Visited the facilities team that runs a group of exhibition halls. They want a wheeled service robot with two six-axis arms, a torso and a camera head. It will pick litter off the floor and hand things over at counters, so that their people stop bending for it. They would take 50 a year and look after them themselves with hand tools.

What they need:
- Each arm lifts 3 kg, also at full stretch, and reaches at least 700 mm from its shoulder. The hands must pick from the bare floor and set down on counters 1,100 mm high.
- Hands open to 80 mm and grip with 50 N.
- Parked, it stands under the 1,050 mm shelf of their charging bays. It passes 800 mm doors. The base is no longer than 650 mm, and the whole robot weighs 80 kg at most.
- It travels at 0.8 m/s on hard, level floors, crosses 10 mm thresholds and turns on the spot between stands.
- It works seven hours on a charge, at 130 W on average. The bays supply 29.4 V at 4 A for a 24 V pack, and it must be full again by the next day's shift.
- Halls are dry and dusty, up to 35 °C. Visitors will push on the base covers with up to 200 N.
- One stop button halts everything. The arms must not drop when it is pressed, and nothing may restart without a deliberate reset.
- It should look friendly, show where it is looking, and wear the venue's cloth apron.

Price matters, but so does staying in service: a middle-class product, neither a toy nor a laboratory machine.

On our side, we are a small machine builder. Fifty a year will not pay for steel moulds, and two fitters do all the assembly, so large units must go together on the bench.

## Design

**Floor, counter and shelf**

These three heights fix the layout. From the shoulder pitch axis (J2) to the fingertips the stretched arm measures 265 + 254 + 106 + 155 = 780 mm.

A fixed shoulder at about 700 mm could touch both floor and counter with a nearly straight arm. But the head stands 524 mm above J2, which makes 1,224 mm, and the robot would not fit under the shelf. So the deck with both arms, torso and head rides up a fixed column. J2 stands 395 mm above the floor at the bottom and 845 mm at the top, a stroke of 450 mm. Parked, the ear tips are at 919 mm.

At the bottom the hand can point straight down and touch the floor in front of the nose. At the top a level hand at 1,150 mm still reaches about 700 mm from the arm's base axis.

**Four wheels that must not tip**

Castors with two driven wheels would turn more easily. But a castor with 35 mm of trail can swing its contact 35 mm toward the tail, just where a stretched arm needs support. I use four driven 150 mm hub wheels, 328 mm apart lengthwise and 495 mm across, steered by skidding.

Turning on the spot at 80 kg, with friction of 0.7, needs 0.7 × 196 N × 164/248 × 0.075 m = 6.8 N m a wheel. The motors give 5 N m rated and 12 N m peak, so turns are short efforts. A longer wheelbase would resist tipping better, but it raises this torque in proportion.

A 10 mm threshold takes 196 N × 37 mm = 7.3 N m a wheel, with the arms folded and the weight even.

The 7 kg battery sits behind the mast as a counterweight. I estimate that the base outweighs the arms about the front axle 2.2 times with one arm loaded at full reach and the other folded. With both loaded at full reach it is only 1.08 times, and the controller must forbid that.

**Lift**

The mast is a 120 × 40 × 6 mm 6061 box with two 15 mm ball rails on its skimmed front. A 3 kg load at full reach puts 31 N m into it. Over 540 mm of free mast, with I = 415,000 mm⁴, that tilts it by 0.6 mrad, or about 0.6 mm at the fingertips.

A 16 × 10 ball screw is driven 1:1 by belt from a 0.64 N m servo: 0.64 × 2π / 0.010 × 0.9 = 360 N. That carries 36 kg. Two arms of about 7 kg and 6 kg of load leave 16 kg for deck, torso and head. The screw can be driven backwards by the weight, so the servo has a power-off brake. That brake holds only through the belt, and a torn belt would drop the deck, so it must move onto the screw itself, close by itself if the belt tears in motion, and then stay closed even when the key for lowering is turned; room for it has to be found there.

Two 10 mm plates reach from the carriage through the column's slot to the deck beam, a 90 × 40 × 4 mm box.

**Torque along the arm**

The worst case is 3 kg at full reach, with the arm's own weight estimated:

| Axis | Load + own weight, N m | Rated, N m |
|---|---|---|
| J2 shoulder | 22 + 17 | 47 |
| J3 elbow | 15 + 8 | 32 |
| J4 wrist pitch | 7 + 2 | 13 |
| J5 wrist yaw | 5 + 1 | 7.4 |

J1 turns about a vertical axis and works against inertia only. J6 has 4.5 N m, enough for 3 kg held 140 mm off its axis.

Bus servos like the two in the head stall at 4.1 N m and cannot hold the elbow. I use flat outrunner motors with planetary gears in line. At J2, 0.74 N m × 75 × 0.85 = 47 N m.

The links are 40 × 40 × 2 mm 6061 tube. At 40 N m the stress is about 11 MPa, and up to three times that at the edge of a cable hole, where 6061-T6 yields at 240 MPa, so the size comes from the room for leads and screws.

**Fourteen joints, two sizes**

Six axes and a gripper on each arm make 14 joints a robot and 700 a year. They share two layouts, with drums of 66 and 57 mm. Each holds motor, gears, crossed roller output bearing, driver board and an angle sensor that keeps its count without power. J2 to J4 sit in forks with a second, floating ball bearing. J1 has no second bearing, so it gets a wider roller bearing.

In the 66 mm joints a thermal pad takes the board's heat into the rear cover. Whether the transistors stay within their limit while holding full load at 35 °C isn't shown; their temperature must be worked out, and a test must confirm it.

**Hands and eyes**

One pinion of 16 mm pitch radius drives two racks, so the fingers stay centred. 1.9 N m / (2 × 0.016 m) gives 59 N on each finger. Each travels 40 mm on a ball guide. A depth camera looks over each gripper, and a third sits in the tilting head, whose face shows visitors where it looks.

**Leads that bend**

Leads through hollow shafts would be hidden, but the gear sets and sensors fill the joint centres. Each arm therefore has one 5 mm power and CAN lead, plugged from joint to joint. It runs inside the tubes and loops outside at each axis, with clamps or ties at the loops' ends. A thin camera lead follows. The loops can snag, so they still need guards or sleeves that the model lacks. An energy chain of 38 mm bend radius feeds the moving deck.

**Charge and stop**

24 V × 40 Ah / 130 W = 7.4 hours. At 4 A the pack needs 10 hours plus the final taper.

The stop button trips a safety relay. It cuts the arms at once, brakes wheels and lift, and opens the main contactor 1.5 s later. Power returns only by the reset button.

Holding brakes in twelve arm axes would add weight and length where torque is shortest. Instead each board brakes its motor windings, and a stopped arm sinks at an estimated 20 to 30 degrees a second. The brief rules that out: J2 to J6, and the gripper, which would let go of its load, must have power-off brakes that can be released by hand. Mass, torque, tipping, lift load and, since open brakes draw current, running time then have to be worked out anew. A key frees the lift's brake for lowering. The hub brakes have no such key, so a dead robot is hard to roll away; they must get a release too.

**Shapes that fifty a year can pay for**

- Chassis: laser-cut and folded S235, welded to a 6 mm floor.
- Base and deck covers: ABS formed over cheap moulds, so their walls have draft and large radii.
- Head and torso shells, fingers and clamps: printed PA12, with inserts where screws are undone.
- Most joint and lift pieces: turned or milled 6061, with flat seats and cutter radii in inside corners.

**Building and opening it**

The mast with its lift, the deck, the joints and each arm are built on the bench. The order is chassis and electrics, mast, front shell, deck, column covers, torso, head, arms, battery, rear shell. Four screws free the rear shell at any lift height and open battery and fuses. The lift's belt changes through a hatch in the floor.

**Against the brief**

- 3 kg an arm at full stretch: met for one arm at a time, with the other folded and the brakes' weight not yet counted; missed for both together. Ballast to outweigh both twice, (2 - 1.08) × 85 N m / (9.81 m/s² × 0.4 m) = 20 kg at the tail, would break the 80 kg, so I ask the buyer whether one at a time will do.
- Reach 700 mm: met, about 800 mm from the base axis to the fingertips.
- Floor and 1,100 mm counter: met, with the hand pointing down from a wrist 261 mm high, and level at 1,150 mm.
- Grip: met, 80 mm and 59 N.
- Parking height: met, 919 mm.
- 800 mm door: met, 648 mm over the deck and under 720 mm over the folded arms' hands and lead loops.
- Base length: met, about 567 mm over the rear buffers.
- Mass: specified at 72 kg, from adding up the pieces. Under 80 kg before the new brakes are added; to be weighed with them and the new pack.
- Speed: met, 1.0 m/s with the deck down; 0.3 m/s with it up.
- Thresholds and turning: to be tested. The wheels have no springs, so one can lift on an uneven floor.
- Seven hours: not shown. A new pack's rated capacity gives 7.4 hours at 130 W, which leaves 960 Wh / 7 h - 130 W = 7 W for ageing and for holding twelve new brakes open. The pack must be sized anew with them; the real duty is to be tested. Recharge: met with the present pack, about 11 hours; to be worked out anew with the new one.
- 35 °C and dust: to be tested, once the transistors' temperature has been worked out.
- 200 N on the covers: the posts take it at about 30 MPa if four share it, and at 120 MPa if one bears it all, of the 240 MPa at yield; the shells are to be tested.
- Stop and reset: met by the circuit. Arms must not drop: missed as drawn. They sink, and at 30 degrees a second the fingertips of a stretched arm move at 0.4 m/s. If the lift's belt tears, they fall with the deck.
- Appearance and apron: met.
- Upkeep with hand tools: met for battery, fuses and belt, which are reached by undoing screws. The arm joints' motors are bonded into their housings, so I must ask the buyer whether changing whole joints or links will do.
- Staying in service: the life of gears, bearings and flexing leads has yet to be worked out.
- Price: not costed.

The model that follows lacks the arm and gripper brakes, the brake on the screw, the release for the hub brakes and the guards for the lead loops. I won't release it until all are in, with a pack sized for them, and the buyer has accepted one loaded arm at a time and the changing of whole joints or links.

design.py (build123d, millimetres) builds the pieces and their assembly, and ends with product, the parts list, where each made piece names the folder of its shop programs. Its other words: bodies: what moves as one, the first standing still; joins: how the copies of a body hold; joints: a tree, each at 0 in the pose drawn; stops: copies that meet at the end of a range; couples: gears, screws, belts and cables; rolls: how it runs on the floor; cables: drawn only; order: each copy with the way it comes from, and how far; show: about six seconds of the product at work; along: threaded on before the wire is fixed; bends: pressed aside as the other moves; yearly: how many are made in a year; spec: the ratings, loads, sizes and flows of such a product; drives: what moves each axis; tools: tool points with their payload. Part 1 of 6:

FILE: design.py
"""Wheeled two-arm service robot: skid-steered base, lift column, arm deck with torso and camera head, two six-axis arms.

The robot faces -y and its left side is +x. Base, column and deck pieces are drawn where they stand;
the pieces of an arm are drawn about the axis of their joint.
"""

import math
from contextlib import contextmanager
from dataclasses import dataclass, replace

from build123d import *


# ---------------------------------------------------------------- screws; in metal, those without a lock nut go in with medium thread locker
PITCH = {2: 0.4, 2.5: 0.45, 3: 0.5, 4: 0.7, 5: 0.8, 6: 1, 8: 1.25}
CLEAR = {2: 2.4, 2.5: 2.9, 3: 3.4, 4: 4.5, 5: 5.5, 6: 6.6, 8: 9}
CAP_HEAD = {2: 3.8, 2.5: 4.5, 3: 5.5, 4: 7, 5: 8.5, 6: 10, 8: 13}  # ISO 4762
CAP_KEY = {2: 1.5, 2.5: 2, 3: 2.5, 4: 3, 5: 4, 6: 5, 8: 6}
BUTTON = {2.5: (4.7, 1.4, 1.5), 3: (5.7, 1.65, 2), 4: (7.6, 2.2, 2.5), 5: (9.5, 2.75, 3)}  # ISO 7380: head, height, key
COUNTERBORE = {2: 4.4, 2.5: 5, 3: 6.2, 4: 7.8, 5: 9.5, 6: 11}
NUT = {3: (5.5, 2.4, 4), 4: (7, 3.2, 3.2), 6: (10, 5.2, 7)}  # ISO 10511, the M4 ISO 4032: flats, steel height, height
INSERT = (4, 6)  # M3, set hot: hole, length
LEAD_IN = 0.5
BOND = 0.03  # play of a seat that is bonded with retaining compound
PIN_GRIP, PIN_PLAY = 0.02, 0.03  # a reamed hole that holds a dowel, and one that slides on it
SLIP = 0.04  # play of a pilot in its bore

# ---------------------------------------------------------------- base
WHEEL_D, WHEEL_W, WHEEL_FACE, AXLE_Y = 150, 45, 270, 164
AXLE_Z = WHEEL_D / 2
RIM_D, TREAD_BLOCKS = 120, 22
AXLE_D, AXLE_FLATS, AXLE_LENGTH = 16, 14, 50
FLOOR_Z, FLOOR_T = 50, 6
FLOOR_TOP = FLOOR_Z + FLOOR_T
SKIRT_TOP, SKIRT_T, SKIRT_R, SKIRT_CORNER, BUMPER_T = 99, 2, 40, 17, 3
WELL_X, WELL_HALF = 220, 80  # wheel wells in the floor
FRONT_SKIRT = [(180, -291), (243, -267), (243, -244)]  # middle of the sheet, left half
SIDE_SKIRT = [(201, 42), (244, 79)]
REAR_SKIRT = [(170, 256), (219, 245)]
WELL_T, WELL_WALL = 1.5, [(61, SKIRT_TOP), (68, SKIRT_TOP), (84, 132), (120, 163), (AXLE_Y, 172), (210, 163)]  # top of a wheel well's wall, from the side skirt on
WELL_ENDS = {"Front": [(244, 139), (273, SKIRT_TOP)], "Rear": [(230, 147), (243, 118)]}
HUB_BRAKE = (66, 22)  # inside each hub, on its axle: diameter, and how far it reaches from the inner face
CLAMP_X, CLAMP_SIZE, CLAMP_T, CLAMP_HOLES = 197, (40, 50), 27, (22, 34)
CROSS_TUBE_Y, CROSS_TUBE, CROSS_TUBE_LENGTH = -72, 30, 392
SHELL_BOTTOM, SHELL_TOP, SHELL_HALF, SHELL_WALL, SHELL_EDGE = 100, 220, 248, 2.6, 6
SHELL_ROWS = {  # height: left half of the outline, from the nose over both fenders to the tail
    96: [(0, -296), (110, -296), (185, -292), (243, -270), (280, -224), (303, -164), (277, -103), (217, -57), (203, 0), (217, 57), (277, 103), (303, 164), (278, 224), (232, 251), (172, 259), (100, 260), (0, 260)],
    128: [(0, -288), (106, -288), (177, -283), (226, -257), (263, -215), (282, -164), (261, -111), (208, -60), (198, 0), (208, 60), (261, 111), (282, 164), (262, 216), (220, 245), (168, 254), (98, 255), (0, 255)],
    158: [(0, -279), (102, -279), (169, -275), (208, -249), (236, -208), (248, -164), (235, -119), (199, -64), (192, 0), (199, 64), (235, 119), (248, 164), (237, 208), (206, 239), (164, 249), (96, 250), (0, 250)],
    188: [(0, -269), (98, -269), (161, -266), (191, -243), (203, -204), (209, -164), (202, -124), (188, -67), (185, 0), (188, 67), (202, 124), (209, 164), (204, 202), (189, 233), (159, 244), (94, 245), (0, 245)],
    220: [(0, -256), (94, -256), (152, -254), (173, -237), (175, -202), (175, -164), (175, -124), (175, -68), (175, 0), (175, 68), (175, 124), (175, 164), (175, 200), (173, 229), (154, 238), (92, 239), (0, 239)],
}
SHELL_SEAM, SEAM_GAP = 78, 0.5  # the rear shell lifts off at any height of the lift, and opens pack and fuses
FRONT_POSTS, REAR_POSTS = ([(side * x, y) for side in (-1, 1) for x, y in half] for half in ([(164, -112), (110, 60)], [(110, 100), (164, 188)]))
POSTS = FRONT_POSTS + REAR_POSTS
NOSE_X, NOSE_Y, NOSE_Z, NOSE_LEAN, STAY_W = (-120, -40, 40, 120), -277.5, 163, 18, 20  # a row of screws across the nose, each in a stay
POST_D = 14
LIDAR_Y, LIDAR, LIDAR_HOLES, LIDAR_EAR = -180, 39, 52, 6  # sunk in the shell, clear of the deck at its lowest
LIDAR_Z = SHELL_TOP - SHELL_WALL - LIDAR_EAR
COLUMN_GAP = 3  # the shells lift past the column's screws

# Electrics on the floor: middle and size of each case
BATTERY = ((0, 174), (300, 108, 128))
BATTERY_STOP, BATTERY_STOP_X = (70, 16, 4), 62
STRAP_W, STRAP_T, STRAP_FOOT, STRAP_PAD = 30, 2, 22, (240, 3)
COMPUTER = ((-90, -212), (120, 104, 56))
WHEEL_DRIVERS = [(middle, (80, 100, 32)) for middle in ((95, -207), (-158, 8))]  # left and right
SAFETY_RELAY = ((20, -205), (23, 99, 114))
LIFT_DRIVER = ((-78, -122), (116, 44, 76))
CONTACTORS = [((x, -122), (46, 40, 52)) for x in (110, 34)]  # for all drives, and behind it for the arms
FOOT_LUG, LUG_T = 12, 2  # each case stands on two lugs
POWER_BOARD, POWER_HOLES, BOARD_POST = ((158, 39), (78, 150)), [(x, y) for x in (-34, 34) for y in (-70, 23, 70)], 8
BRAKE_BOARD, BRAKE_HOLES = ((-166, 96), (76, 44)), [(x, y) for x in (-34, 34) for y in (-18, 18)]
BRAKE_PLUGS = {"lift driver": (25, 4), "brake": (20, -16.5), "live": (-21, -18), "key": (-7, -17.5)}
FAN, FAN_HOLES, PANEL_Z, PANEL_HOLE, CHARGE_X, KEY_X, RESET_X, SWITCH_X = (40, 10), 32, 78, 12.2, -110, -70, 70, 110
REAR_BUFFER_X, REAR_BUFFER_H = 150, 15  # they meet a wall before socket and switches do
POWER_PLUGS = {  # on the power board
    "battery": (-20, -58), "to contactor": (3, -60), "from contactor": (23, -60), "from arm contactor": (-30, -36),
    "left arm": (-30, 10), "right arm": (-15, 10), "lift": (0, 10), "right wheels": (15, 10), "left wheels": (30, 10),
    "deck": (-27, 54), "computer": (-9, 54), "relay": (9, 54), "charge": (27, 54), "charge port": (7, 23.5), "lift brake": (-20, 67), "fan": (21, 67),
}
INLETS = [side * x for side in (-1, 1) for x in (6, 18, 62, 74, 86, 98)]  # air slots in the floor, under the nose

# ---------------------------------------------------------------- column and lift
COLUMN_TOP, COLUMN_FOOT, COLUMN_T, COLUMN_R = 884, 212, 3, 15.5
COLUMN_PLAN = [(54.5, -56.5), (54.5, -2), (98.5, 42), (98.5, 113.5)]  # middle of the sheet, left half
COLUMN_SEAM, CAP_H = 93, 12
SLOT_HALF, SLOT_TOP = 37, 837
STOP_BUTTON_Y, STOP_HOLE = 88, 16.2
MAST_W, MAST_D, MAST_WALL, MAST_R, MAST_RAW, MAST_TOP = 120, 40, 6, 6, 72, 857
MAST_FRONT = MAST_RAW + 1  # milled flat for rails and plates; a rib stays, as the shoulder of the left rail
MAST_BACK, MAST_Y, MAST_RIB = MAST_RAW + MAST_D, MAST_RAW + MAST_D / 2, (120, 838)
MAST_LEADS = [(x, MAST_RAW, 165) for x in (-18, 18)]  # for the leads of stop button and limit switches, and for those of the deck
CHAIN, CHAIN_ROOM, CHAIN_R, CHAIN_PITCH = (12.5, 37), (10.3, 30), 38, 13  # energy chain: outside, inside
CHAIN_X, CHAIN_Y, CHAIN_BEND_Z, CHAIN_ENDS = 43.5, -25, 262, (293, 540)  # it hangs round both carriage arms; the tops of its legs: on the right arm, on the mast's bracket
CHAIN_END_L, CHAIN_LUG = 20, (2.25, 8, 18)  # an end bracket's lug: thickness, how high its two screws stand over the leg, and how far apart
CHAIN_BRACKET_T, CHAIN_BRACKET_Z, CHAIN_TONGUE = 2, (526, 554), ((36, 56), 602)  # the leads are tied to its tongue
CHAIN_LEAD = (MAST_W / 2, MAST_Y, 582)
GUSSET_T, GUSSET_FOOT, GUSSET_FRONT, GUSSET_TOP = 4, 36, -45, 205
GUSSET_BOLTS, GUSSET_FEET, NUT_BAR = (112, 150, 188), (-30, 33, 96), (12, 25, 104)
LIFT_DOWN, LIFT_UP = 10, 440
RAIL_X, RAIL_W, RAIL_PITCH, BLOCK, BLOCK_HOLES = 42, 15, 60, (34, 28, 61), 26  # HGR15 with HGH15CA: width, height, length
CARRIAGE_Z, CARRIAGE_H, CARRIAGE_T, CARRIAGE_BOSS = 235, 140, 16, 32
CARRIAGE_BACK, CARRIAGE_TOP = MAST_FRONT - BLOCK[1], CARRIAGE_Z + CARRIAGE_H
CARRIAGE_FRONT = CARRIAGE_BACK - CARRIAGE_T
LOWEST, HIGHEST = CARRIAGE_Z - LIFT_DOWN, CARRIAGE_TOP + LIFT_UP  # where the carriage meets its buffers
RAIL_FROM, RAIL_TO = LOWEST - 10, HIGHEST + 10
RAIL_HOLES = [RAIL_FROM + 35 + RAIL_PITCH * k for k in range(10)]
BLOCK_Z = (CARRIAGE_Z + BLOCK[2] / 2, CARRIAGE_TOP - BLOCK[2] / 2)
BUFFER_D, BUFFER_H, BUFFER_STUD, BUFFERS, STOP_POST_D = 20, 30, 10, [(x, 33) for x in (-36, 36)], 16
SCREW_Y, SCREW_D, SCREW_LEAD, NUT_D, NUT_CIRCLE, NUT_FLANGE = 47, 16, 10, 28, 38, (48, 40, 10)  # ball nut to DIN 69051
NUT_BORE = NUT_D + 0.5  # the nut centres itself on the screw, and only its flange is clamped
BELT_CENTRES, PULLEY_D, PULLEY_Z, BELT_W = 65, 37, 60, 15  # HTD 5M, 24 teeth, 250 long
PULLEY_BORES, SET_SCREW, SET_SCREW_Z = {"Screw pulley": 10, "Servo pulley": 11}, 10, BELT_W / 2 + 2
KEYS, KEY_L = {10: (3, 1.8), 11: (4, 2.5)}, 12  # DIN 6885, by the shaft: width, depth in the shaft
END_WASHER, SHAFT_TIP = (16, 1.5), PULLEY_Z + 2  # screwed on the shaft's end, under each pulley
MOTOR_Y, MOTOR_PILOT, MOTOR_CIRCLE = SCREW_Y - BELT_CENTRES, 50, 70  # 60 mm servo flange
BELT_Y, MOTOR_SLIDE, NUT_GROOVE = SCREW_Y - BELT_CENTRES / 2, (-1, 4), (7.2, 4)  # the servo slides to tension the belt; a groove holds its nuts
HATCH, HATCH_HOLES, HATCH_T = (60, 112), (72, 80), 2
SUPPORT_PILOT, SUPPORT_CIRCLE, TOP_BEARING = 36, 44, (10, 26, 8)  # FK12 and 6000
SUPPORT_FLANGE, SUPPORT_SPIGOT, SUPPORT_JOURNAL, SUPPORT_Z = 10, 17, 36, 105  # FK12, its flange on a block of the drive plate
PLATE_T, PLATE_FRONT, PLATE_HALF, DRIVE_Z, PLATE_SCREW_X, STRIP_SCREW_X = 12, -50, 46, 80, 32, 17
TOP_Z, MAST_END, PLATE_DOWEL_X = MAST_TOP - PLATE_T, MAST_TOP + 4, 20
BRACKET_Z, BRACKET_HALF = CARRIAGE_TOP - 8, 20.5  # sunk in the carriage, so that the buffers have 11 to give before the nut's screws meet the top plate
NUT_Z = BRACKET_Z + PLATE_T
SENSOR_Z, SENSOR_OUT = (BRACKET_Z - LIFT_DOWN + 4, NUT_Z + NUT_FLANGE[2] + LIFT_UP - 4), 4  # between the rails; each sees nut or bracket across 1, 4 before the buffers
COVER_Z, COVER_POST_Y, COVER_SCREW_X = (240, 830), 84, 40
CAP_SCREWS = [(x, 4) for x in (-14, 14)]
ARM_X, ARM_T = 25, 10  # inner face and thickness of the carriage arms
ARM_Z = (CARRIAGE_Z + 6, CARRIAGE_TOP - 7)  # of an arm at the carriage
BRUSH_X, BRUSH_Z, BRUSH_T = (14, SLOT_HALF + 1.5), (COLUMN_FOOT, SLOT_TOP + 4), 1.5
ARM_SCREW_Y, ARM_SCREW_Z = CARRIAGE_FRONT - CARRIAGE_BOSS / 2, (254, 298, 342)

# ---------------------------------------------------------------- deck, torso and head
MOUNT_X, MOUNT_Y, MOUNT_Z = 266, -180, 345  # output faces of the base joints
FOOT, FOOT_T, FOOT_HOLES = 88, 10, 68
BEAM_D, BEAM_H, BEAM_WALL, BEAM_LENGTH = 90, 40, 4, 620
BEAM_TOP = MOUNT_Z - 1 - FOOT_T
BEAM_Z = BEAM_TOP - BEAM_H
BEAM_SCREW_Y = (MOUNT_Y - 28, MOUNT_Y + 30)
DECK_HALF, DECK_FRONT, DECK_BACK, DECK_R, DECK_DRAFT, DECK_EDGE, DECK_WALL = 324, -260, -108, 48, 3, 7, 2
DECK_Z, WING_Z, HUMP_Z, HUMP = 284, 350, 391, (150, 204)  # hump: half widths at its top and its foot
TRAY_WALL, TRAY_POST = 2.35, 30  # what a 3 mm sheet thins to
TRAY_Z = BEAM_Z - TRAY_POST - TRAY_WALL
USB_HUB, HUB_PORTS, HUB_INLETS = ((0, -212), (138, 65, 24)), range(-54, 55, 18), 20  # under the beam: seven ports in its back, USB and 24 V in its ends
CAN_ADAPTERS = [((x, -211), (50, 30, 16)) for x in (121, -121)]  # left and right
TERMINALS, POLES = [((x, -190), (20, 44, 17)) for x in (174, -174)], (-15, -5, 5, 15)  # CAN high and low, minus and plus of each arm
CONVERTER, TTL_ADAPTER = ((0, 480), (32, 74, 20)), ((0, 590), (30, 48, 16))  # on the torso post's back: x and z
USB_A, USB_C = ((16, 8, 20), (12, 4.5, 9)), ((12, 6.5, 16), (8.3, 2.5, 6.5))  # a plug's grip, and its nose
ARM_LEAD = (240, 318)  # x and z where an arm's leads leave the deck's back
FACE_X, FACE_Z, FACE_POST = (-240, -120, 120, 240), 300, 32  # a row of screws along the deck's front, each in a post on the beam
DECK_POSTS = [(x, MOUNT_Y + y) for x in (-216, 216) for y in (-30, 30)]
TORSO_POST, TORSO_POST_WALL, PAN_Y, TORSO_POST_TOP = 50, 4, -200, 682
POST_BOLTS = [(PAN_Y + y, 370) for y in (-13, 13)]
TORSO_W, TORSO_D, TORSO_LEAN, TORSO_FRONT_R, TORSO_BACK_R, TORSO_WALL = 128, 184, 7, 26, 10, 2.5
TORSO_FRONT, TORSO_SEAM, TORSO_TOP, CHEST_R, BELLY_Z = -301, 645, 776, 34, 436  # TORSO_FRONT: at the height of the belly
TORSO_SCREW_Z, CHEST_SCREW_Z = (520, 615), 660
APRON_T, TAPE, TAPE_Z = 0.8, (12, 0.5), (172, 278)
APRON_FRONT, APRON_BACK = (8, 314), (168, 292)  # hem and top edge, up the torso from the belly
SERVO, SERVO_AXIS, HORN, HORN_HOLES, SERVO_HOLES = (28.5, 46.5, 34), 11.25, (20.5, 2), 16, (22, 40)  # XM430
POST_CAP_T, POST_PLUG, HORN_FLOOR = 6, TORSO_POST - 2 * TORSO_POST_WALL - 0.6, 3.5
NECK_Z = TORSO_POST_TOP + POST_CAP_T + SERVO[2] + HORN[1]
NECK_D, NECK_T, NECK_STEM, NECK_FLOOR = 42, 10, 25, 17.5
COLLAR_H, COLLAR_PLAY = 12, 1.2  # the chest's collar takes a knock on the head off the pan servo
PAN_RANGE, PAN_LUG = 60, (17, 12, 6)  # the stop in that collar: inner radius, degrees, height
PIVOT_X, PIVOT_D, PIVOT_SLEEVE = -64, 16, (6, 8)  # the head's second bearing, opposite the tilt servo
TILT_Y, TILT_Z, GAZE = -251, 841, 55
HEAD_ROWS = [(0, 56, 57), (10, 56, 57), (20, 56, 57), (30, 56, 58), (39, 56, 61), (47, 56, 69), (54, 55, 81), (61, 54, 88), (68, 52, 87), (73, 48, 80), (76, 41, 68)]  # x, radius, height of the crown or ear
HEAD_WALL, HEAD_FACE, HEAD_SPLIT, VISOR = 2.5, 49, 12, (100, 34, 2)
HEAD_SCREWS = [(x, y) for x in (-59, 59) for y in (-24, 24)]
HEAD_CAMERA, HEAD_CAMERA_PITCH, CAMERA_PLATE_HOLES = (90, 25, 25), 45, (60, 38)  # depth camera D435; the posts stand above and below it, and leave its ends free
HEAD_SOCKET_Z, ANGLED_USB = 7, (12, 15)  # USB-C, in the camera's right end; its plug's height, and how far the boot reaches aside

# ---------------------------------------------------------------- arm joints; z = 0 is the output face
DISC_T, RETAINER_T, PILOT_D, PILOT_H = 5, 4, 14, 2
SHAFT_D, SHAFT_END, SHAFT_FLAT, ROTOR_BEARING = 6, 5, 2, (6, 13, 5)  # 686
ROTOR_SEAT = 13.02  # the outer rings are bonded in it
SPIGOT_D, MAGNET = 18, (6, 2.5)  # a bonded magnet: 20 to 24 mT at the sensor, whose window is 16 to 31
WIRE_WAY, WIRE_DEPTH, PHASE_WIRE = 8, 2.5, 1.6  # a groove past the rotor, in which the three phase wires are glued side by side
BOARD_D, BOARD_T, BOARD_HOLES = 44, 1.6, 37
THERMAL_PAD, THERMAL_PAD_AT, THERMAL_GAP = (15, 6, 4), (1, -18), 3.4  # in the large joints, squeezed between the board's bridge and a boss of the cover
PHASE_PLUG, PHASE_SOCKET_L, PHASE_GRIP = (11.9, 5.2), 13, 9.5  # MR30: three poles, keyed, 15 A and 30 A peak
PHASE_ROW, PHASE_POLES, PHASE_MOUTH = 13, (-1.7, 1.8, 5.3), 1.5  # on the board: the socket's pins, and its mouth
DIODE_ROW, DIODE = 17.3, (2, 4, 1.1)  # under the board: the brake's diodes, one behind each of these pins
BUS_PLUG, BUS_SOCKET_L, BUS_GRIP, BUS_BOOT = (15.6, 5.2), 12, 14, 6  # XT30 (2+2): power, 15 A, and CAN
ANGLED_GRIP, ANGLED_BOOT, BUS_LEAD = 12, 14, 5  # at the wrist the leads leave sideways, close along the drums
PLUG_NOSE, PLUG_GRIP = 7, 0.04
BUS_PIN, BUS_POLES, BUS_ROW = 1.8, (-4.5, 0.5), 12  # the holes for a socket's two power pins
BUS_LEG, BUS_LEGS, LEG_ROW = 1, (-5.5, 5.5), 18  # the holes for the two legs of its shell
PIN_PROUD, LEG_RELIEF = 1.5, (4.5, 2)  # pins and legs stand out of the board with their solder; over the outer legs the window's roof is relieved
BUS_Y, BUS_MOUTH, WINDOW_HALF = 10, 22.5, 18.1  # two sockets under the board look out of a window in the drum, along +x
IDLE_BEARING, IDLE_SEAT, IDLE_STUB, IDLE_FLOAT = (15, 21, 4), 21.02, 14.98, 0.5  # 6702, bonded in its cheek; it floats on its stub, clear of the shoulder
DOWELS = {3: 8, 4: 10}  # hardened, ISO 8734: lengths
OUTPUT_THREAD = 6.4
RACE_SEAT = -DISC_T - 0.1  # housing and journal end below the output bearing's face, so that retainer and disc nip its rings
GEAR_MODULE, GEAR_WEB, SUN_H, GEARING = 0.5, 1.5, 3.5, 0.85  # GEAR_WEB: the ring's back plate, and each carrier's plate; GEARING: efficiency
TORQUE_CONSTANT = 0.07  # N m / A, of both motors: 17 V of back EMF at the 2,270 rpm of the fastest joint
CABLE_BEND = 3.7  # radius of a laid lead, in diameters
CABLE_HOLE, GROMMET = 18, (15, 22, 0.5)  # a plug passes the bare hole, and the slit grommet goes in after it: bore, flange, barb
GROMMETS = {"Tube grommet": (2, 0.8), "Mast grommet": (MAST_WALL, 0.8)}  # grip, and thickness of the flange


@dataclass(frozen=True)
class Joint:
    """One size of joint: a crossed roller bearing and a planetary gear set in front of a wall, an outrunner and its driver behind it."""

    name: str  # of its motor, shaft and output disc
    drum: float
    journal: float  # the crossed roller bearing: inside, outside, width
    race: float
    race_w: float
    lip: float  # bore of the retainer
    ring: float  # outside of the ring gear
    ring_teeth: int
    faces: tuple  # width of each stage's teeth, from the motor on
    stator: float
    stack: float
    end_turns: float  # room at each end of the stack; the windings leave 0.5 of it
    room: float  # bore round the rotor
    bolt: float  # also the size of the six pins that take the ring gear's torque
    bolts: int
    bolt_circle: float
    retainer_screws: int
    retainer_circle: float
    cheek: float
    pin_top: float  # two pins on the carrier take the torque into the output piece
    torque: tuple  # of the motor, rated and peak

    gear_top = property(lambda j: -DISC_T - j.race_w)
    gear_floor = property(lambda j: j.gear_top - sum(face + GEAR_WEB for face in j.faces) - 0.5 - GEAR_WEB)
    motor_floor = property(lambda j: j.gear_floor - 3)
    stack_top = property(lambda j: j.motor_floor - j.end_turns)
    spigot_end = property(lambda j: j.stack_top - j.stack)
    shaft_end = property(lambda j: j.spigot_end - j.end_turns)
    rotor_back = property(lambda j: j.shaft_end - 1.5)
    board = property(lambda j: j.rotor_back - 3 - BOARD_T)
    roof = property(lambda j: j.board + BOARD_T + 0.3)
    rear = property(lambda j: j.board - BUS_PLUG[1] - 0.2)
    back = property(lambda j: j.rear - 2)
    fork = property(lambda j: 2 - j.back)  # between the cheeks
    collar = property(lambda j: j.drum / 2 + 5)  # from the axis to the tube's end

    def output_holes(j, z):
        return circle_of(j.bolt_circle, j.bolts, z, 180 / j.bolts)

    def output_pins(j, z, start=0):
        return circle_of(j.bolt_circle, 2, z, start)

    def retainer_holes(j, z):
        return circle_of(j.retainer_circle, j.retainer_screws, z, 180 / j.retainer_screws)

    def ring_pins(j, z):
        return circle_of(j.ring - 10, 6, z)

    def cover_holes(j, z):
        return circle_of((j.drum + j.room) / 2, 3, z, 60)


LARGE = Joint("Large", drum=66, journal=40, race=51, race_w=5, lip=47, ring=51, ring_teeth=90, faces=(3, 5, 8), stator=50, stack=18, end_turns=3, room=56,
              bolt=4, bolts=6, bolt_circle=30, retainer_screws=6, retainer_circle=58.5, cheek=6, pin_top=5, torque=(0.74, 1.1))
SMALL = Joint("Small", drum=57, journal=30, race=41, race_w=5, lip=37, ring=41, ring_teeth=72, faces=(3, 5), stator=40, stack=10, end_turns=2.5, room=47,
              bolt=3, bolts=4, bolt_circle=21, retainer_screws=4, retainer_circle=49, cheek=5, pin_top=3.5, torque=(0.35, 0.8))
BASE = replace(LARGE, race=65, race_w=10, lip=57.5, retainer_screws=8, retainer_circle=72.5)  # J1 has no second bearing: its RB4010 bears 270 N m, nearly four times the shoulder's peak
WRIST_PITCH = replace(SMALL, faces=(3, 3, 4))
BASE_HEAD, RING_FLANGE = (80, 16), 2  # the base housing round that bearing, which holds the ring gear by a flange
# Each set: its joint, the teeth of each stage's sun, and the number of its planets; a stage gives 1 + ring / sun. All are case-hardened:
# at its rated torque no set has more than 210 MPa at a tooth's root (Lewis) or 1,070 on a flank, and at its peak 360 and 1,520.
GEARS = {"Base": (BASE, (18, 54, 42), (3, 3, 6)), "Shoulder": (LARGE, (18, 30, 42), (3, 3, 6)), "Large": (LARGE, (18, 54, 42), (3, 3, 6)),
         "Pitch": (WRIST_PITCH, (18, 36, 36), (3, 3, 6)), "Yaw": (SMALL, (18, 18), (3, 3)), "Small": (SMALL, (18, 36), (3, 3))}
RATIOS = {name: math.prod(1 + j.ring_teeth / sun for sun in suns) for name, (j, suns, _) in GEARS.items()}  # 50, 75, 50, 45, 25 and 15
GRIP_TORQUE = 1.9  # the gripper's current limit, 60 N on each finger

# ---------------------------------------------------------------- arm links; x along the link, y along its joint
SHOULDER = (20, 60)  # J2 ahead of and above J1
UPPER_ARM, FOREARM, ELBOW_OFFSET, WRIST, FLANGE, YAW_Z = 265, 248, 55, 70, 36, 37
TUBE, TUBE_WALL, TUBE_R = 40, 2, 4
TONGUE, TONGUE_L, TONGUE_R, TONGUE_SCREWS, TONGUE_ROOM = 35.7, 26, 3, (7, 19), (26, 23)
CABLE_HOLE_AT, SIDE_HOLE_AT, SIDE_HOLE_Z = 36, (50, 44), 5  # from a tube's end: in the forearm's back; in the side of upper arm and forearm, where folding leaves the leads alone
REBATE = 1
REBATE_PLAY = 0.3  # a cheek's step stands clear of the block, so that its dowels or its bearing alone place it
# A fork's block (x and z from, to), the screws of both its cheeks, and the two dowels that take the driven cheek's torque
SHOULDER_BLOCK, SHOULDER_SCREWS, SHOULDER_DOWELS = (-22, 30, 9, 24), [(x, 16.5) for x in (-7, 4, 15)], [(x, 16.5) for x in (-16, 24)]
SHOULDER_DISC, SHOULDER_PAD, SHOULDER_STOPS = 76, (14, 28, 3), (-1, 202)  # the upper arm meets a rubber pad at each of these angles
PAD_REACH = (50, 46.5)  # from J2 along the arm, to the middle of each pad
STOP_PAST = 3  # degrees beyond their range, J1, J6 and the head's pan meet a lug
BASE_LUG, ROLL_LUG = (32, 180, 6, 3), (24, 90, 4, 2)  # radius, angle, diameter, and how far it reaches into its groove
ELBOW_BLOCK, ELBOW_SCREWS, ELBOW_DOWELS = (-9, 9, 35, 77), [(0, z) for z in (50, 62)], [(0, z) for z in (41, 71)]
YAW_BLOCK, YAW_SCREWS, YAW_DOWELS = (23, 54, YAW_Z + 1, YAW_Z + 18), [(x, YAW_Z + 10.5) for x in (34, 42)], [(x, YAW_Z + 10.5) for x in (28, 48)]
INLAY, INLAY_T, INLAY_SCREW_PITCH, INLAY_EAR = (112, 9), 1, (70, 14), 6  # cable cover on each side of the forearm; its ears lie under the heads of four screws
COLLAR_RECESS, RECESS_RIM = (6, 26, 1.5), 1.5  # in the collar of each link's housing
FLUTES, FLUTE_Y = (110, 4, 0.6), 8
ROLL_LEG = (38, 6)
TOOL_GAP, TOOL_T, TOOL_EAR, TOOL_SCREWS = 7, 5, 5.5, [(x, y) for x in (-31, 31) for y in (-11, 11)]
PINION_TEETH, MODULE, PINION_T, BACKLASH = 32, 1, 6, 0.06
PINION_R = PINION_TEETH * MODULE / 2
RACK, RACK_FROM, RACK_SCREWS = (74, 10, 7), -47, (9, 22)  # length, height, thickness; as it lies with the fingers shut
RACK_SCREW_Y = PINION_R + 5.3
STROKE, WING, WING_RISE = 40, (20, 20), 9  # a finger's travel; where the wings begin, their width
GUIDE, GUIDE_HOLES, SLIDER, SLIDER_HOLES = (140, 9, 6.5), (-60, -40, 40, 60), (29, 20, 10), (10, 15)  # MGN9 with MGN9C
SLIDER_X = GUIDE[0] / 2 - STROKE - SLIDER[0] / 2
FINGER_RAIL = (GUIDE[0] - 1, *GUIDE[1:])  # cut short of the plate's two stops
FINGER_Z, FINGER_FLOOR, GRIP_T = WING_RISE + SLIDER[2], 5.5, 1.5
FINGER_ROWS = [(0, 30, 20), (9, 30, 20), (33, 14, 13), (74, 5, 5)]  # along the finger, its back, its half width
FINGER_CELLS, FINGER_WALL = [(13, 22), (24, 33), (35, 44), (46, 55)], 2.2  # windows between its ribs
CAMERA_TAB, CAMERA_SCREWS = (26, 43), [(x, 37) for x in (-7, 7)]
WRIST_CAMERA, CAMERA_AT, CAMERA_TILT = (42, 42, 23), (88, -20), 20  # D405: its back, above and behind the gripper's output
CAMERA_PLUG, CAMERA_PLUG_Z = (13, 7, 16), 6  # USB, in the camera's side
CLIP = (8, 24, 6)  # holds the camera's lead on the cover of J5
LEAD_CLAMP, LEAD_SQUEEZE = (9, 32, 8), 0.4  # on the tube's side, behind the plugs of J2, J3 and J4
KEEPER_T, KEEPER_WING, KEEPER_SADDLE, KEEPER_SCREWS = 2.5, 32, (28, 8), [(y, -39) for y in (-9, 9)]  # over the plugs of J5, J6 and the gripper
TIE, TIE_Y = (2.5, 0.8), 28  # holds a lead on a keeper's wing
ROLL_LOOP = {"left": 68, "right": 90}

POSE = {"left": (-5, 80, 58, 42, 0, 14, 0), "right": (41, 118, 99, 29, -10, -9, 60)}
RANGES = ((-150, 150), (0, 200), (0, 175), (-90, 90), (-90, 90), (-120, 120))
FOLD = 3  # the forearm stands this far off the upper arm at rest


# ================================================================ features
UP, DOWN, LEFT, RIGHT, FRONT, BACK = (0, 0, 1), (0, 0, -1), (1, 0, 0), (-1, 0, 0), (0, -1, 0), (0, 1, 0)
STANDING, HANGING = (Align.CENTER, Align.CENTER, Align.MIN), (Align.CENTER, Align.CENTER, Align.MAX)


def circle_of(d, count, z, start=0, centre=(0, 0)):
    turns = [math.radians(start + 360 * k / count) for k in range(count)]
    return [(centre[0] + d / 2 * math.cos(a), centre[1] + d / 2 * math.sin(a), z) for a in turns]


def corners_of(size, z, centre=(0, 0)):
    return [(centre[0] + i * size[0] / 2, centre[1] + k * size[1] / 2, z) for i in (-1, 1) for k in (-1, 1)]


def at_height(points, z):
    return [(x, y, z) for x, y, *_ in points]


def both_sides(half):
    """A run of points from right to left, from its left half."""
    return [(-x, y) for x, y in reversed(half) if x] + list(half)


def facing(normal, points):
    return [Plane(point, z_dir=normal).location for point in points]


def holes(normal, points, d, depth):
    """Holes into a face that looks along normal."""
    with Locations(*facing(normal, points)):
        Cylinder(d / 2, depth, align=HANGING, mode=Mode.SUBTRACT)


def tapped(normal, points, d, depth):
    """Blind threads, with the tap drill's hole beyond them."""
    holes(normal, points, d, depth)
    holes(normal, points, round((d - PITCH[d]) * 20) / 20, depth + 2 * PITCH[d])


def counterbored(normal, points, d, depth, sunk):
    holes(normal, points, CLEAR[d], depth)
    holes(normal, points, COUNTERBORE[d], sunk)


def dowel_seats(normal, points, d):
    """Reamed for dowels that stand out by half their length, with the drill's hole beyond."""
    drill, depth = (d - 0.2) / 2, DOWELS[d] / 2 + 0.6
    holes(normal, points, d - PIN_GRIP, DOWELS[d] / 2)
    with Locations(*(mouth * Pos(0, 0, -depth) for mouth in facing(normal, points))):
        Cylinder(drill, depth, align=STANDING, mode=Mode.SUBTRACT)
        Cone(0, drill, 0.6 * drill, align=HANGING, mode=Mode.SUBTRACT)


def seat(normal, point, d, depth):
    """A bore with a lead-in."""
    holes(normal, [point], d, depth)
    with Locations(*facing(normal, [point])):
        Cone(d / 2, d / 2 + LEAD_IN, LEAD_IN, align=HANGING, mode=Mode.SUBTRACT)


def studs(normal, points, d, height):
    with Locations(*facing(normal, points)):
        Cylinder(d / 2, height, align=STANDING)


def block(xs, ys, zs, mode=Mode.ADD):
    with Locations((sum(xs) / 2, sum(ys) / 2, sum(zs) / 2)):
        Box(abs(xs[1] - xs[0]), abs(ys[1] - ys[0]), abs(zs[1] - zs[0]), mode=mode)


def outline(points, plane=Plane.XY):
    """A polygon; a point's third number rounds its corner."""
    face = Face(Wire.make_polygon([p[:2] for p in points]))
    for x, y, *radius in points:
        if radius and radius[0]:
            face = face.fillet_2d(radius[0], [face.vertices().sort_by_distance((x, y, 0))[0]])
    return plane * (face if face.normal_at().Z > 0 else -face)


def rounded(xs, ys, radius, plane=Plane.XY):
    return outline([(xs[0], ys[0], radius), (xs[1], ys[0], radius), (xs[1], ys[1], radius), (xs[0], ys[1], radius)], plane)


def square(size, radius, plane=Plane.XY):
    return rounded((-size[0] / 2, size[0] / 2), (-size[1] / 2, size[1] / 2), radius, plane)


def level(z):
    return Plane.XY.offset(z)


def round_inner_corners(plan, radius):
    """Gives the inside corners of a sketch the radius that the cutter leaves."""
    face = plan.sketch_local.face()
    inner = [v for v in face.outer_wire().vertices() if sum(face.is_inside(p) for p in circle_of(0.2, 16, 0, 5, (v.X, v.Y))) > 8]
    fillet(inner, radius)


def turned(profile, mode=Mode.ADD):
    """A profile of (radius, z) turned about z."""
    revolve(outline(profile, Plane.XZ), Axis.Z, mode=mode)


def bush(inside, outside, z0, z1):
    turned([(inside / 2, z0), (outside / 2, z0), (outside / 2, z1), (inside / 2, z1)])


def hull(circles, plane=Plane.XY):
    """The outline round circles (x, y, radius), listed anticlockwise."""
    touches = []
    for (x0, y0, r0), (x1, y1, r1) in zip(circles, circles[1:] + circles[:1]):
        touches.append(math.atan2(y1 - y0, x1 - x0) - math.acos((r0 - r1) / math.hypot(x1 - x0, y1 - y0)))
    on = lambda c, a: Vector(c[0] + c[2] * math.cos(a), c[1] + c[2] * math.sin(a))
    edges = []
    for k, c in enumerate(circles):
        a, b = touches[k - 1], touches[k]
        edges += [Edge.make_three_point_arc(on(c, a), on(c, a + (b - a) % math.tau / 2), on(c, b)), Edge.make_line(on(c, b), on(circles[(k + 1) % len(circles)], b))]
    return plane * Face(Wire(edges))


def beside(path, offset):
    """A path moved to its right, and how far it turns to the left at each inner point."""
    ways = [math.atan2(b[1] - a[1], b[0] - a[0]) for a, b in zip(path, path[1:])]
    turns = [0, *((b - a + math.pi) % math.tau - math.pi for a, b in zip(ways, ways[1:])), 0]
    mitres = [(way + turn / 2, offset / math.cos(turn / 2)) for way, turn in zip(ways[:1] + ways, turns)]
    return [(p[0] + far * math.sin(a), p[1] - far * math.cos(a)) for p, (a, far) in zip(path, mitres)], turns


def edge_of(path, radii, offset):
    """The points of an outline that runs beside a bent path, with their radii."""
    points, turns = beside(path, offset)
    radii = [0, *(radii if isinstance(radii, (list, tuple)) else [radii] * (len(path) - 2)), 0]
    return [(x, y, r + math.copysign(1, turn) * offset if r else 0) for (x, y), turn, r in zip(points, turns, radii)]


def bent(path, radii, t, plane=Plane.XY):
    """The section of a sheet whose middle follows path."""
    return outline(edge_of(path, radii, t / 2) + edge_of(path, radii, -t / 2)[::-1], plane)


def arc_groove(radius, middle, half, width, plane):
    """A groove with round ends, whose centres lie half to each side of the angle middle."""
    with BuildSketch(plane, mode=Mode.PRIVATE) as groove:
        SlotArc(Edge.make_three_point_arc(*(circle_of(2 * radius, 1, 0, middle + way * half)[0] for way in (-1, 0, 1))), width)
    return groove.sketch


def sector(inner, outer, middle, half, z, centre):
    """Part of a ring, half to each side of the angle middle."""
    near, far = ([circle_of(2 * r, 1, z, middle + way * half, centre)[0] for way in (-1, 0, 1)] for r in (inner, outer))
    return Face(Wire([Edge.make_three_point_arc(*far), Edge.make_line(far[2], near[2]), Edge.make_three_point_arc(*near[::-1]), Edge.make_line(near[0], far[0])]))


def box_section(size, wall, radius, plane, length):
    extrude(square(size, radius, plane), length)
    extrude(square((size[0] - 2 * wall, size[1] - 2 * wall), max(radius - wall, 0), plane), length, mode=Mode.SUBTRACT)


# ================================================================ covers
def shell_body(inset=0.0):
    """The base's outer body, or the body that lies inset below its skin."""
    heights, rows = list(SHELL_ROWS), [both_sides(row)[:-1] for row in SHELL_ROWS.values()]
    sections = []
    for k, (z, row) in enumerate(zip(heights, rows)):
        below, above = max(k - 1, 0), min(k + 1, len(rows) - 1)
        points = []
        for i, point in enumerate(row):
            along = (Vector(row[(i + 1) % len(row)]) - Vector(point)).normalized() + (Vector(point) - Vector(row[i - 1])).normalized()
            out = Vector(along.Y, -along.X).normalized()
            run = (Vector(rows[below][i]) - Vector(rows[above][i])).dot(out) / (heights[above] - heights[below])
            points.append(Vector(*point, z) - out * inset * math.hypot(1, run))
        sections.append(Face(Wire([Edge.make_spline(points, periodic=True, parameters=list(range(len(points) + 1)))])))
    with BuildPart(mode=Mode.PRIVATE) as body:
        loft(sections)
        if inset:
            split(bisect_by=level(SHELL_TOP - inset), keep=Keep.BOTTOM)
        fillet(body.faces().sort_by(Axis.Z)[-1].edges(), SHELL_EDGE - inset)
    return body.part


def column_outline(offset, plane=Plane.XY):
    """The column's section, offset from the middle of its covers."""
    path = [(0, COLUMN_PLAN[0][1]), *COLUMN_PLAN, *((-x, y) for x, y in reversed(COLUMN_PLAN)), (0, COLUMN_PLAN[0][1])]
    return outline(edge_of(path, COLUMN_R, offset)[1:-1], plane)


def shell_openings():
    """For the column, and for the lidar"""
    return column_outline(COLUMN_T / 2 + COLUMN_GAP, level(SHELL_TOP)), square((LIDAR + 2, LIDAR + 2), 9, Plane((0, LIDAR_Y, SHELL_TOP)))


NOSE_WAY = Vector(0, -math.cos(math.radians(NOSE_LEAN)), math.sin(math.radians(NOSE_LEAN)))
NOSE_SCREWS = [(x, NOSE_Y, NOSE_Z) for x in NOSE_X]


def shell_part(ys, posts):
    """Plateau, sloping ends and conical fenders; trimming its sides opens the wheel arches."""
    outer, inner = shell_body(), shell_body(SHELL_WALL)
    with BuildPart(mode=Mode.PRIVATE) as shell:
        add(outer)
        add(inner, mode=Mode.SUBTRACT)
        block((-SHELL_HALF, SHELL_HALF), ys, (SHELL_BOTTOM, SHELL_TOP + 1), Mode.INTERSECT)
        extrude(shell_openings()[0], -10, mode=Mode.SUBTRACT)
        holes(UP, at_height(posts, SHELL_TOP), CLEAR[4], 10)
    return shell.part


def make_base_shell():
    """From the nose to the seam; with the lift up, it lifts clear of the floor's electrics and comes off forward."""
    front = shell_part((-400, SHELL_SEAM - SEAM_GAP / 2), FRONT_POSTS)
    with BuildPart() as shell:
        add(front)
        extrude(shell_openings()[1], -10, mode=Mode.SUBTRACT)
        holes(UP, [(x * LIDAR_HOLES / 2, LIDAR_Y, SHELL_TOP) for x in (-1, 1)], CLEAR[3], 10)
        with Locations(*(Plane(p, x_dir=LEFT, z_dir=NOSE_WAY).location for p in NOSE_SCREWS)):
            Cylinder(CLEAR[3] / 2, 3 * SHELL_WALL, mode=Mode.SUBTRACT)
    return shell.part


def make_rear_shell():
    return shell_part((SHELL_SEAM + SEAM_GAP / 2, 400), REAR_POSTS)


FRONT_COVER_PATH = both_sides([*COLUMN_PLAN[:3], (COLUMN_PLAN[3][0], COLUMN_SEAM - 0.25)])
REAR_COVER_PATH = both_sides([COLUMN_PLAN[3], (COLUMN_PLAN[3][0], COLUMN_SEAM + 0.25)])
COLUMN_SIDE = COLUMN_PLAN[3][0] + COLUMN_T / 2


def make_column_front():
    with BuildPart() as cover:
        extrude(bent(FRONT_COVER_PATH, COLUMN_R, COLUMN_T, level(COLUMN_FOOT)), COLUMN_TOP - CAP_H - COLUMN_FOOT)
        extrude(rounded((-SLOT_HALF, SLOT_HALF), (0, SLOT_TOP), 4, Plane.XZ), 100, mode=Mode.SUBTRACT)
        for side in (-1, 1):
            holes((side, 0, 0), [(side * COLUMN_SIDE, COVER_POST_Y, z) for z in COVER_Z], CLEAR[4], COLUMN_T)
    return cover.part


COLUMN_VENTS = [(x, z) for x in (-72, 72) for z in range(740, 801, 12)]


def make_column_rear():
    """Screwed flat on the mast, with a row of vents on each side of it"""
    with BuildPart() as cover:
        extrude(bent(REAR_COVER_PATH, COLUMN_R, COLUMN_T, level(COLUMN_FOOT)), COLUMN_TOP - CAP_H - COLUMN_FOOT)
        holes(BACK, [(x * COVER_SCREW_X, MAST_BACK + COLUMN_T, z) for x in (-1, 1) for z in COVER_Z], CLEAR[4], COLUMN_T)
        with BuildSketch(Plane.XZ.offset(-MAST_BACK)):
            with Locations(*COLUMN_VENTS):
                SlotOverall(16, 5)
        extrude(amount=-COLUMN_T, mode=Mode.SUBTRACT)
    return cover.part


def make_column_cap():
    seam = COLUMN_TOP - CAP_H
    with BuildPart() as cap:
        extrude(column_outline(COLUMN_T / 2, level(seam)), CAP_H)
        fillet(cap.edges().group_by(Axis.Z)[-1], 7)
        extrude(column_outline(-COLUMN_T / 2 - 0.4, level(seam)), -8)  # lip inside the covers
        extrude(column_outline(-COLUMN_T / 2 - 3, level(seam - 8)), CAP_H + 5, mode=Mode.SUBTRACT)
        studs(UP, at_height(CAP_SCREWS, MAST_TOP), 13, COLUMN_TOP - MAST_TOP - 1)
        counterbored(UP, at_height(CAP_SCREWS, COLUMN_TOP), 4, COLUMN_TOP - MAST_TOP, COLUMN_TOP - MAST_TOP - 6)
        holes(UP, [(0, STOP_BUTTON_Y, COLUMN_TOP)], STOP_HOLE, 5)
    return cap.part


def deck_plan(inset, z):
    """The deck's outline at a height; its walls lean in by the draft."""
    inset += (z - DECK_Z) * math.tan(math.radians(DECK_DRAFT))
    return rounded((inset - DECK_HALF, DECK_HALF - inset), (DECK_FRONT + inset, DECK_BACK - inset), DECK_R - inset, level(z))


def deck_body(inset=0.0):
    slope = math.atan2(HUMP_Z - WING_Z, HUMP[1] - HUMP[0])
    shift = inset * math.tan(slope / 2)
    top = [(HUMP[0] - shift, HUMP_Z - inset, 20 - inset), (HUMP[1] - shift, WING_Z - inset, 10 + inset), (DECK_HALF + 10, WING_Z - inset, 0), (DECK_HALF + 10, DECK_Z - 20, 0)]
    with BuildPart(mode=Mode.PRIVATE) as body:
        loft([deck_plan(inset, DECK_Z - 10), deck_plan(inset, HUMP_Z + 5)])
        extrude(outline([(-x, z, r) for x, z, r in reversed(top)] + top, Plane.XZ), 400, mode=Mode.INTERSECT)
        tops = [face for face in body.faces() if face.normal_at().Z > 0.5]
        rim = [edge for face in tops for edge in face.edges() if sum(edge in other.edges() for other in tops) == 1]
        fillet(rim, DECK_EDGE - inset)
    return body.part


DECK_NOTCH = (ARM_X + ARM_T + 2, PAN_Y - TORSO_POST / 2 - 3)  # half width, front end


def deck_notch(front):
    """Lets the carriage arms and the torso post through"""
    return rounded((-DECK_NOTCH[0], DECK_NOTCH[0]), (front, DECK_BACK + 10), 9, level(HUMP_Z + 1))


DECK_LEAN = math.tan(math.radians(DECK_DRAFT))
DECK_HOLE = SHOULDER_DISC + 4  # a driver reaches the base joint's screws through it, and the joint drops out below
LEAD_WAY = Vector(0, 1, DECK_LEAN).normalized()
ARM_LEADS = [(side * ARM_LEAD[0], DECK_BACK - (ARM_LEAD[1] - DECK_Z) * DECK_LEAN, ARM_LEAD[1]) for side in (1, -1)]
FACE_SCREWS = [(x, DECK_FRONT + (FACE_Z - BUTTON[3][0] / 2 - DECK_Z) * DECK_LEAN, FACE_Z) for x in FACE_X]


def make_deck_cover():
    """A raised middle under the torso and a wing under each arm."""
    outer, inner = deck_body(), deck_body(DECK_WALL)
    with BuildPart() as cover:
        add(outer)
        add(inner, mode=Mode.SUBTRACT)
        split(bisect_by=level(DECK_Z), keep=Keep.TOP)
        holes(UP, [(x * MOUNT_X, MOUNT_Y, WING_Z + 1) for x in (-1, 1)], DECK_HOLE, 10)
        holes(UP, at_height(DECK_POSTS, WING_Z + 1), CLEAR[4], 10)
        holes(LEAD_WAY, [Vector(p) + LEAD_WAY for p in ARM_LEADS], CABLE_HOLE, 5)
        holes(FRONT, FACE_SCREWS, CLEAR[3], 5)
        extrude(deck_notch(DECK_NOTCH[1]), DECK_Z - HUMP_Z - 2, mode=Mode.SUBTRACT)
    return cover.part


def tray_body(inset=0.0):
    """The pan under the deck, whose rim ends just below the cover's"""
    plan = lambda more, z: rounded((more - DECK_HALF, DECK_HALF - more), (DECK_FRONT + more, DECK_BACK - more), DECK_R - more, level(z))
    with BuildPart(mode=Mode.PRIVATE) as body:
        loft([plan(6 + inset, TRAY_Z + inset), plan(1 + inset, DECK_Z + 10 + inset)])
        fillet(body.edges().group_by(Axis.Z)[0], DECK_EDGE - inset)
    return body.part


def make_deck_tray():
    outer, inner = tray_body(), tray_body(TRAY_WALL)
    with BuildPart() as tray:
        add(outer)
        add(inner, mode=Mode.SUBTRACT)
        split(bisect_by=level(DECK_Z - 1), keep=Keep.BOTTOM)
        holes(DOWN, at_height(DECK_POSTS, TRAY_Z), CLEAR[4], 5)
    return tray.part


LEANING = Plane((0, TORSO_FRONT, BELLY_Z)).location * Rot(-TORSO_LEAN, 0, 0)  # z up the torso's front, y back from it


def torso_plan(inset, z, nose=0):
    half, front, back = TORSO_W / 2 - inset, TORSO_FRONT_R - inset, TORSO_BACK_R - inset
    return outline([(-half, nose + inset, front), (half, nose + inset, front), (half, TORSO_D - inset, back), (-half, TORSO_D - inset, back)], level(z))

def torso_body(inset=0.0):
    """A leaning prism with a round chest, tucked in to the deck below the apron's hem."""
    tan = math.tan(math.radians(TORSO_LEAN))
    with BuildPart(mode=Mode.PRIVATE) as body:
        loft([LEANING * torso_plan(inset, *row) for row in ((-70, 70), (0, 0), (400, 0))], ruled=True)
        split(bisect_by=level(HUMP_Z + 0.5 - inset), keep=Keep.TOP)
        nose = TORSO_FRONT + (TORSO_TOP - BELLY_Z) * tan
        side = [(nose - 2 - tan * 500 + inset, TORSO_TOP - 500), (0, TORSO_TOP - 500), (0, TORSO_TOP - inset), (nose - 2 + inset, TORSO_TOP - inset, CHEST_R - inset)]
        extrude(outline(side, Plane.YZ), TORSO_W, both=True, mode=Mode.INTERSECT)
    return body.part


def torso_bosses(heights):
    """Bosses from both flanks to the post, for screws that the apron hides"""
    for side in (-1, 1):
        studs((side, 0, 0), [(side * (TORSO_POST / 2 + 0.1), PAN_Y, z) for z in heights], 13, (TORSO_W - TORSO_POST) / 2 - 1)
        counterbored((side, 0, 0), [(side * TORSO_W / 2, PAN_Y, z) for z in heights], 4, (TORSO_W - TORSO_POST) / 2, (TORSO_W - TORSO_POST) / 2 - 4.1)


SPEAKER_Z = 580


def make_torso():
    """Drawn upright, as it stands in the printer."""
    outer, inner = torso_body(), torso_body(TORSO_WALL)
    with BuildPart() as torso:
        add(outer)
        add(inner, mode=Mode.SUBTRACT)
        split(bisect_by=level(TORSO_SEAM), keep=Keep.BOTTOM)
        torso_bosses(TORSO_SCREW_Z)
        holes(FRONT, [(x, TORSO_FRONT, SPEAKER_Z + z) for x in range(-16, 17, 8) for z in range(-16, 17, 8)], 3.5, 40)  # speaker grille
    with BuildPart() as upright:
        with Locations(LEANING.inverse()):
            add(torso.part)
    return upright.part


def make_chest():
    outer, inner = torso_body(), torso_body(TORSO_WALL)
    with BuildPart() as chest:
        add(outer)
        add(inner, mode=Mode.SUBTRACT)
        split(bisect_by=level(TORSO_SEAM + 0.3), keep=Keep.TOP)
        torso_bosses([CHEST_SCREW_Z])
        studs(DOWN, [(0, PAN_Y, TORSO_TOP - 1)], NECK_D + 7, COLLAR_H - 1)
        seat(UP, (0, PAN_Y, TORSO_TOP), NECK_D + COLLAR_PLAY, COLLAR_H)
        extrude(sector(PAN_LUG[0], NECK_D / 2 + 2, 270, PAN_LUG[1], TORSO_TOP - COLLAR_H, (0, PAN_Y)), PAN_LUG[2], dir=UP)
    return chest.part


APRON_OFF = TAPE[1] + APRON_T / 2
APRON_FLANK = (TORSO_FRONT_R + 4, TORSO_D - TORSO_BACK_R)  # where hem and top edge slant
APRON_PATH = both_sides([(TORSO_W / 2 + APRON_OFF, -APRON_OFF), (TORSO_W / 2 + APRON_OFF, APRON_FLANK[1])])


def make_apron():
    """A bib round the torso's front and flanks, sewn to two tapes."""
    y0, y1 = APRON_FLANK
    shape = [(-5, APRON_FRONT[0]), (y0, APRON_FRONT[0]), (y1, APRON_BACK[0]), (y1, APRON_BACK[1]), (y0, APRON_FRONT[1]), (-5, APRON_FRONT[1])]
    with BuildPart() as apron:
        extrude(bent(APRON_PATH, TORSO_FRONT_R + APRON_OFF, APRON_T), APRON_FRONT[1] + 5)
        extrude(outline(shape, Plane.YZ), TORSO_W, both=True, mode=Mode.INTERSECT)
    return apron.part


FACE = Plane((0, 0, 0), x_dir=(1, 0, 0), z_dir=(0, -math.cos(math.radians(GAZE)), -math.sin(math.radians(GAZE)))).location  # z looks out of the face
HEAD_SIDE = HEAD_ROWS[-1][0]
HORN_X = NECK_T / 2 + SERVO[2] + HORN[1]


def head_body():
    """A drum across the robot, whose crown rises into an ear at each end; drawn about the tilt axis."""
    sections = []
    for x, r, crown in [(-x, r, crown) for x, r, crown in reversed(HEAD_ROWS) if x] + HEAD_ROWS:
        turns = [math.radians(a) for a in range(0, 360, 20)]
        reach = [r + (crown - r) * math.exp(-(((a + math.pi) % math.tau - math.pi) / 0.55) ** 2) for a in turns]
        points = [Vector(x, far * math.sin(a), far * math.cos(a)) for a, far in zip(turns, reach)]
        points = points[9:] + points[:9]
        sections.append(Face(Wire([Edge.make_spline(points, periodic=True, parameters=list(range(len(points) + 1)))])))
    with BuildPart(mode=Mode.PRIVATE) as body:
        loft(sections)
        split(bisect_by=Plane(FACE).offset(HEAD_FACE), keep=Keep.BOTTOM)
    return body.part


def head_room():
    r, end = HEAD_ROWS[0][1] - HEAD_WALL, HEAD_SIDE - HEAD_WALL - 0.5
    with BuildPart(mode=Mode.PRIVATE) as room:
        revolve(outline([(-end, 0), (end, 0), (end, r - 13), (end - 5, r - 5), (end - 16, r - 1), (40, r), (-40, r), (16 - end, r - 1), (5 - end, r - 5), (-end, r - 13)]), Axis.X)
        split(bisect_by=Plane(FACE).offset(HEAD_FACE - VISOR[2] - 2), keep=Keep.BOTTOM)
    return room.part


def head_shell(keep):
    """One half of the hollow head, with its bosses and the slot that the neck swings in."""
    outer, room = head_body(), head_room()
    swing = [(0, 0), *((-90 * math.cos(math.radians(a)), -90 * math.sin(math.radians(a))) for a in (100, 140, 185, 237))]
    with BuildPart(mode=Mode.PRIVATE) as inside:
        add(room)
        with Locations(*(FACE * Pos(x, y) for x, y in HEAD_SCREWS)):
            Cylinder(5, 120, mode=Mode.SUBTRACT)
    with BuildPart(mode=Mode.PRIVATE) as shell:
        add(outer)
        add(inside.part, mode=Mode.SUBTRACT)
        extrude(outline(swing, Plane.YZ), NECK_T / 2 + 1.5, both=True, mode=Mode.SUBTRACT)
        split(bisect_by=Plane(FACE).offset(HEAD_SPLIT), keep=keep)
    return shell.part


def on_face(points, z):
    return [(FACE * Pos(x, y, z)).position for x, y in points]


FACE_WAY = Plane(FACE).z_dir
CAMERA_BACK = HEAD_FACE - VISOR[2] - HEAD_CAMERA[2] - 0.2
HEAD_CAMERA_HOLES = [(x * HEAD_CAMERA_PITCH / 2, 0) for x in (-1, 1)]
CAMERA_POSTS = [(x, y) for x, y, _ in corners_of(CAMERA_PLATE_HOLES, 0)]
HEAD_SOCKET = Plane((-HEAD_CAMERA[0] / 2, 0, HEAD_SOCKET_Z), x_dir=BACK, z_dir=RIGHT).location


def make_head_front():
    """The face, turned down to the work, with the window of the depth camera"""
    half = head_shell(Keep.TOP)
    with BuildPart() as shell:
        add(half)
        studs(FACE_WAY, on_face(CAMERA_POSTS, CAMERA_BACK), 9, HEAD_FACE - CAMERA_BACK - 3)
        extrude(square((VISOR[0] + 0.6, VISOR[1] + 0.6), 8.3, Plane(FACE).offset(HEAD_FACE - VISOR[2])), 5, mode=Mode.SUBTRACT)
        extrude(square((HEAD_CAMERA[0] + 2, HEAD_CAMERA[1] + 2), 4, Plane(FACE).offset(CAMERA_BACK)), 30, mode=Mode.SUBTRACT)
        holes(-FACE_WAY, on_face(CAMERA_POSTS, CAMERA_BACK), INSERT[0], INSERT[1] + 2)
        counterbored(FACE_WAY, on_face(HEAD_SCREWS, HEAD_FACE), 3, HEAD_FACE - HEAD_SPLIT, HEAD_FACE - HEAD_SPLIT - 6)
    return shell.part


HORN_SCREWS = [(HORN_X, 0, z * HORN_HOLES / 2) for z in (-1, 1)]


def make_head_rear():
    """Crown and ears, with the hub that sits on the tilt servo's horn and the eye for the pivot."""
    half = head_shell(Keep.BOTTOM)
    with BuildPart() as shell:
        add(half)
        extrude(hull([(0, -HORN_HOLES / 2, 5), (0, HORN_HOLES / 2, 5)], Plane.YZ.offset(HORN_X)), HEAD_SIDE - HORN_X - 1)
        counterbored(LEFT, [(HEAD_SIDE, y, z) for _, y, z in HORN_SCREWS], 2, HEAD_SIDE - HORN_X, HEAD_SIDE - HORN_X - HORN_FLOOR)
        studs(RIGHT, [(PIVOT_X - 0.6, 0, 0)], 14, HEAD_SIDE + PIVOT_X - 1.6)
        holes(RIGHT, [(-HEAD_SIDE, 0, 0)], PIVOT_SLEEVE[0] + 0.4, HEAD_SIDE + PIVOT_X)
        holes(FACE_WAY, on_face(HEAD_SCREWS, HEAD_SPLIT), INSERT[0], INSERT[1] + 2)
    return shell.part


def make_visor():
    with BuildPart() as visor:
        extrude(square(VISOR[:2], 8), VISOR[2])
    return visor.part


# ================================================================ chassis
SKIRT_H = SKIRT_TOP - FLOOR_TOP
FRONT_PATH, REAR_PATH = both_sides(FRONT_SKIRT), both_sides(REAR_SKIRT)
FRONT_RADII = [SKIRT_CORNER, SKIRT_R, SKIRT_R, SKIRT_CORNER]
SIDE_PATH = [(x, -y) for x, y in reversed(SIDE_SKIRT)] + SIDE_SKIRT
REAR_FACE = REAR_SKIRT[0][1] + SKIRT_T / 2
AXLES = [(x, y) for x in (-1, 1) for y in (-AXLE_Y, AXLE_Y)]
GUSSET_FOOT_X = MAST_W / 2 + GUSSET_FOOT - 12
STRAP_HOLES = [(side * (BATTERY[1][0] / 2 + STRAP_FOOT / 2 + 3), BATTERY[0][1] + 39) for side in (-1, 1)]
REAR_BUFFERS = [(side * REAR_BUFFER_X, REAR_FACE, PANEL_Z) for side in (-1, 1)]


def lugs_of(case, z):
    """The two holes of a case, on its longer axis."""
    (x, y), (w, d, _) = case
    return [(x + k * (w + FOOT_LUG) / 2, y, z) if w > d else (x, y + k * (d + FOOT_LUG) / 2, z) for k in (-1, 1)]


def board_posts(z):
    return [(x0 + x, y0 + y, z) for ((x0, y0), _), points in ((POWER_BOARD, POWER_HOLES), (BRAKE_BOARD, BRAKE_HOLES)) for x, y in points]
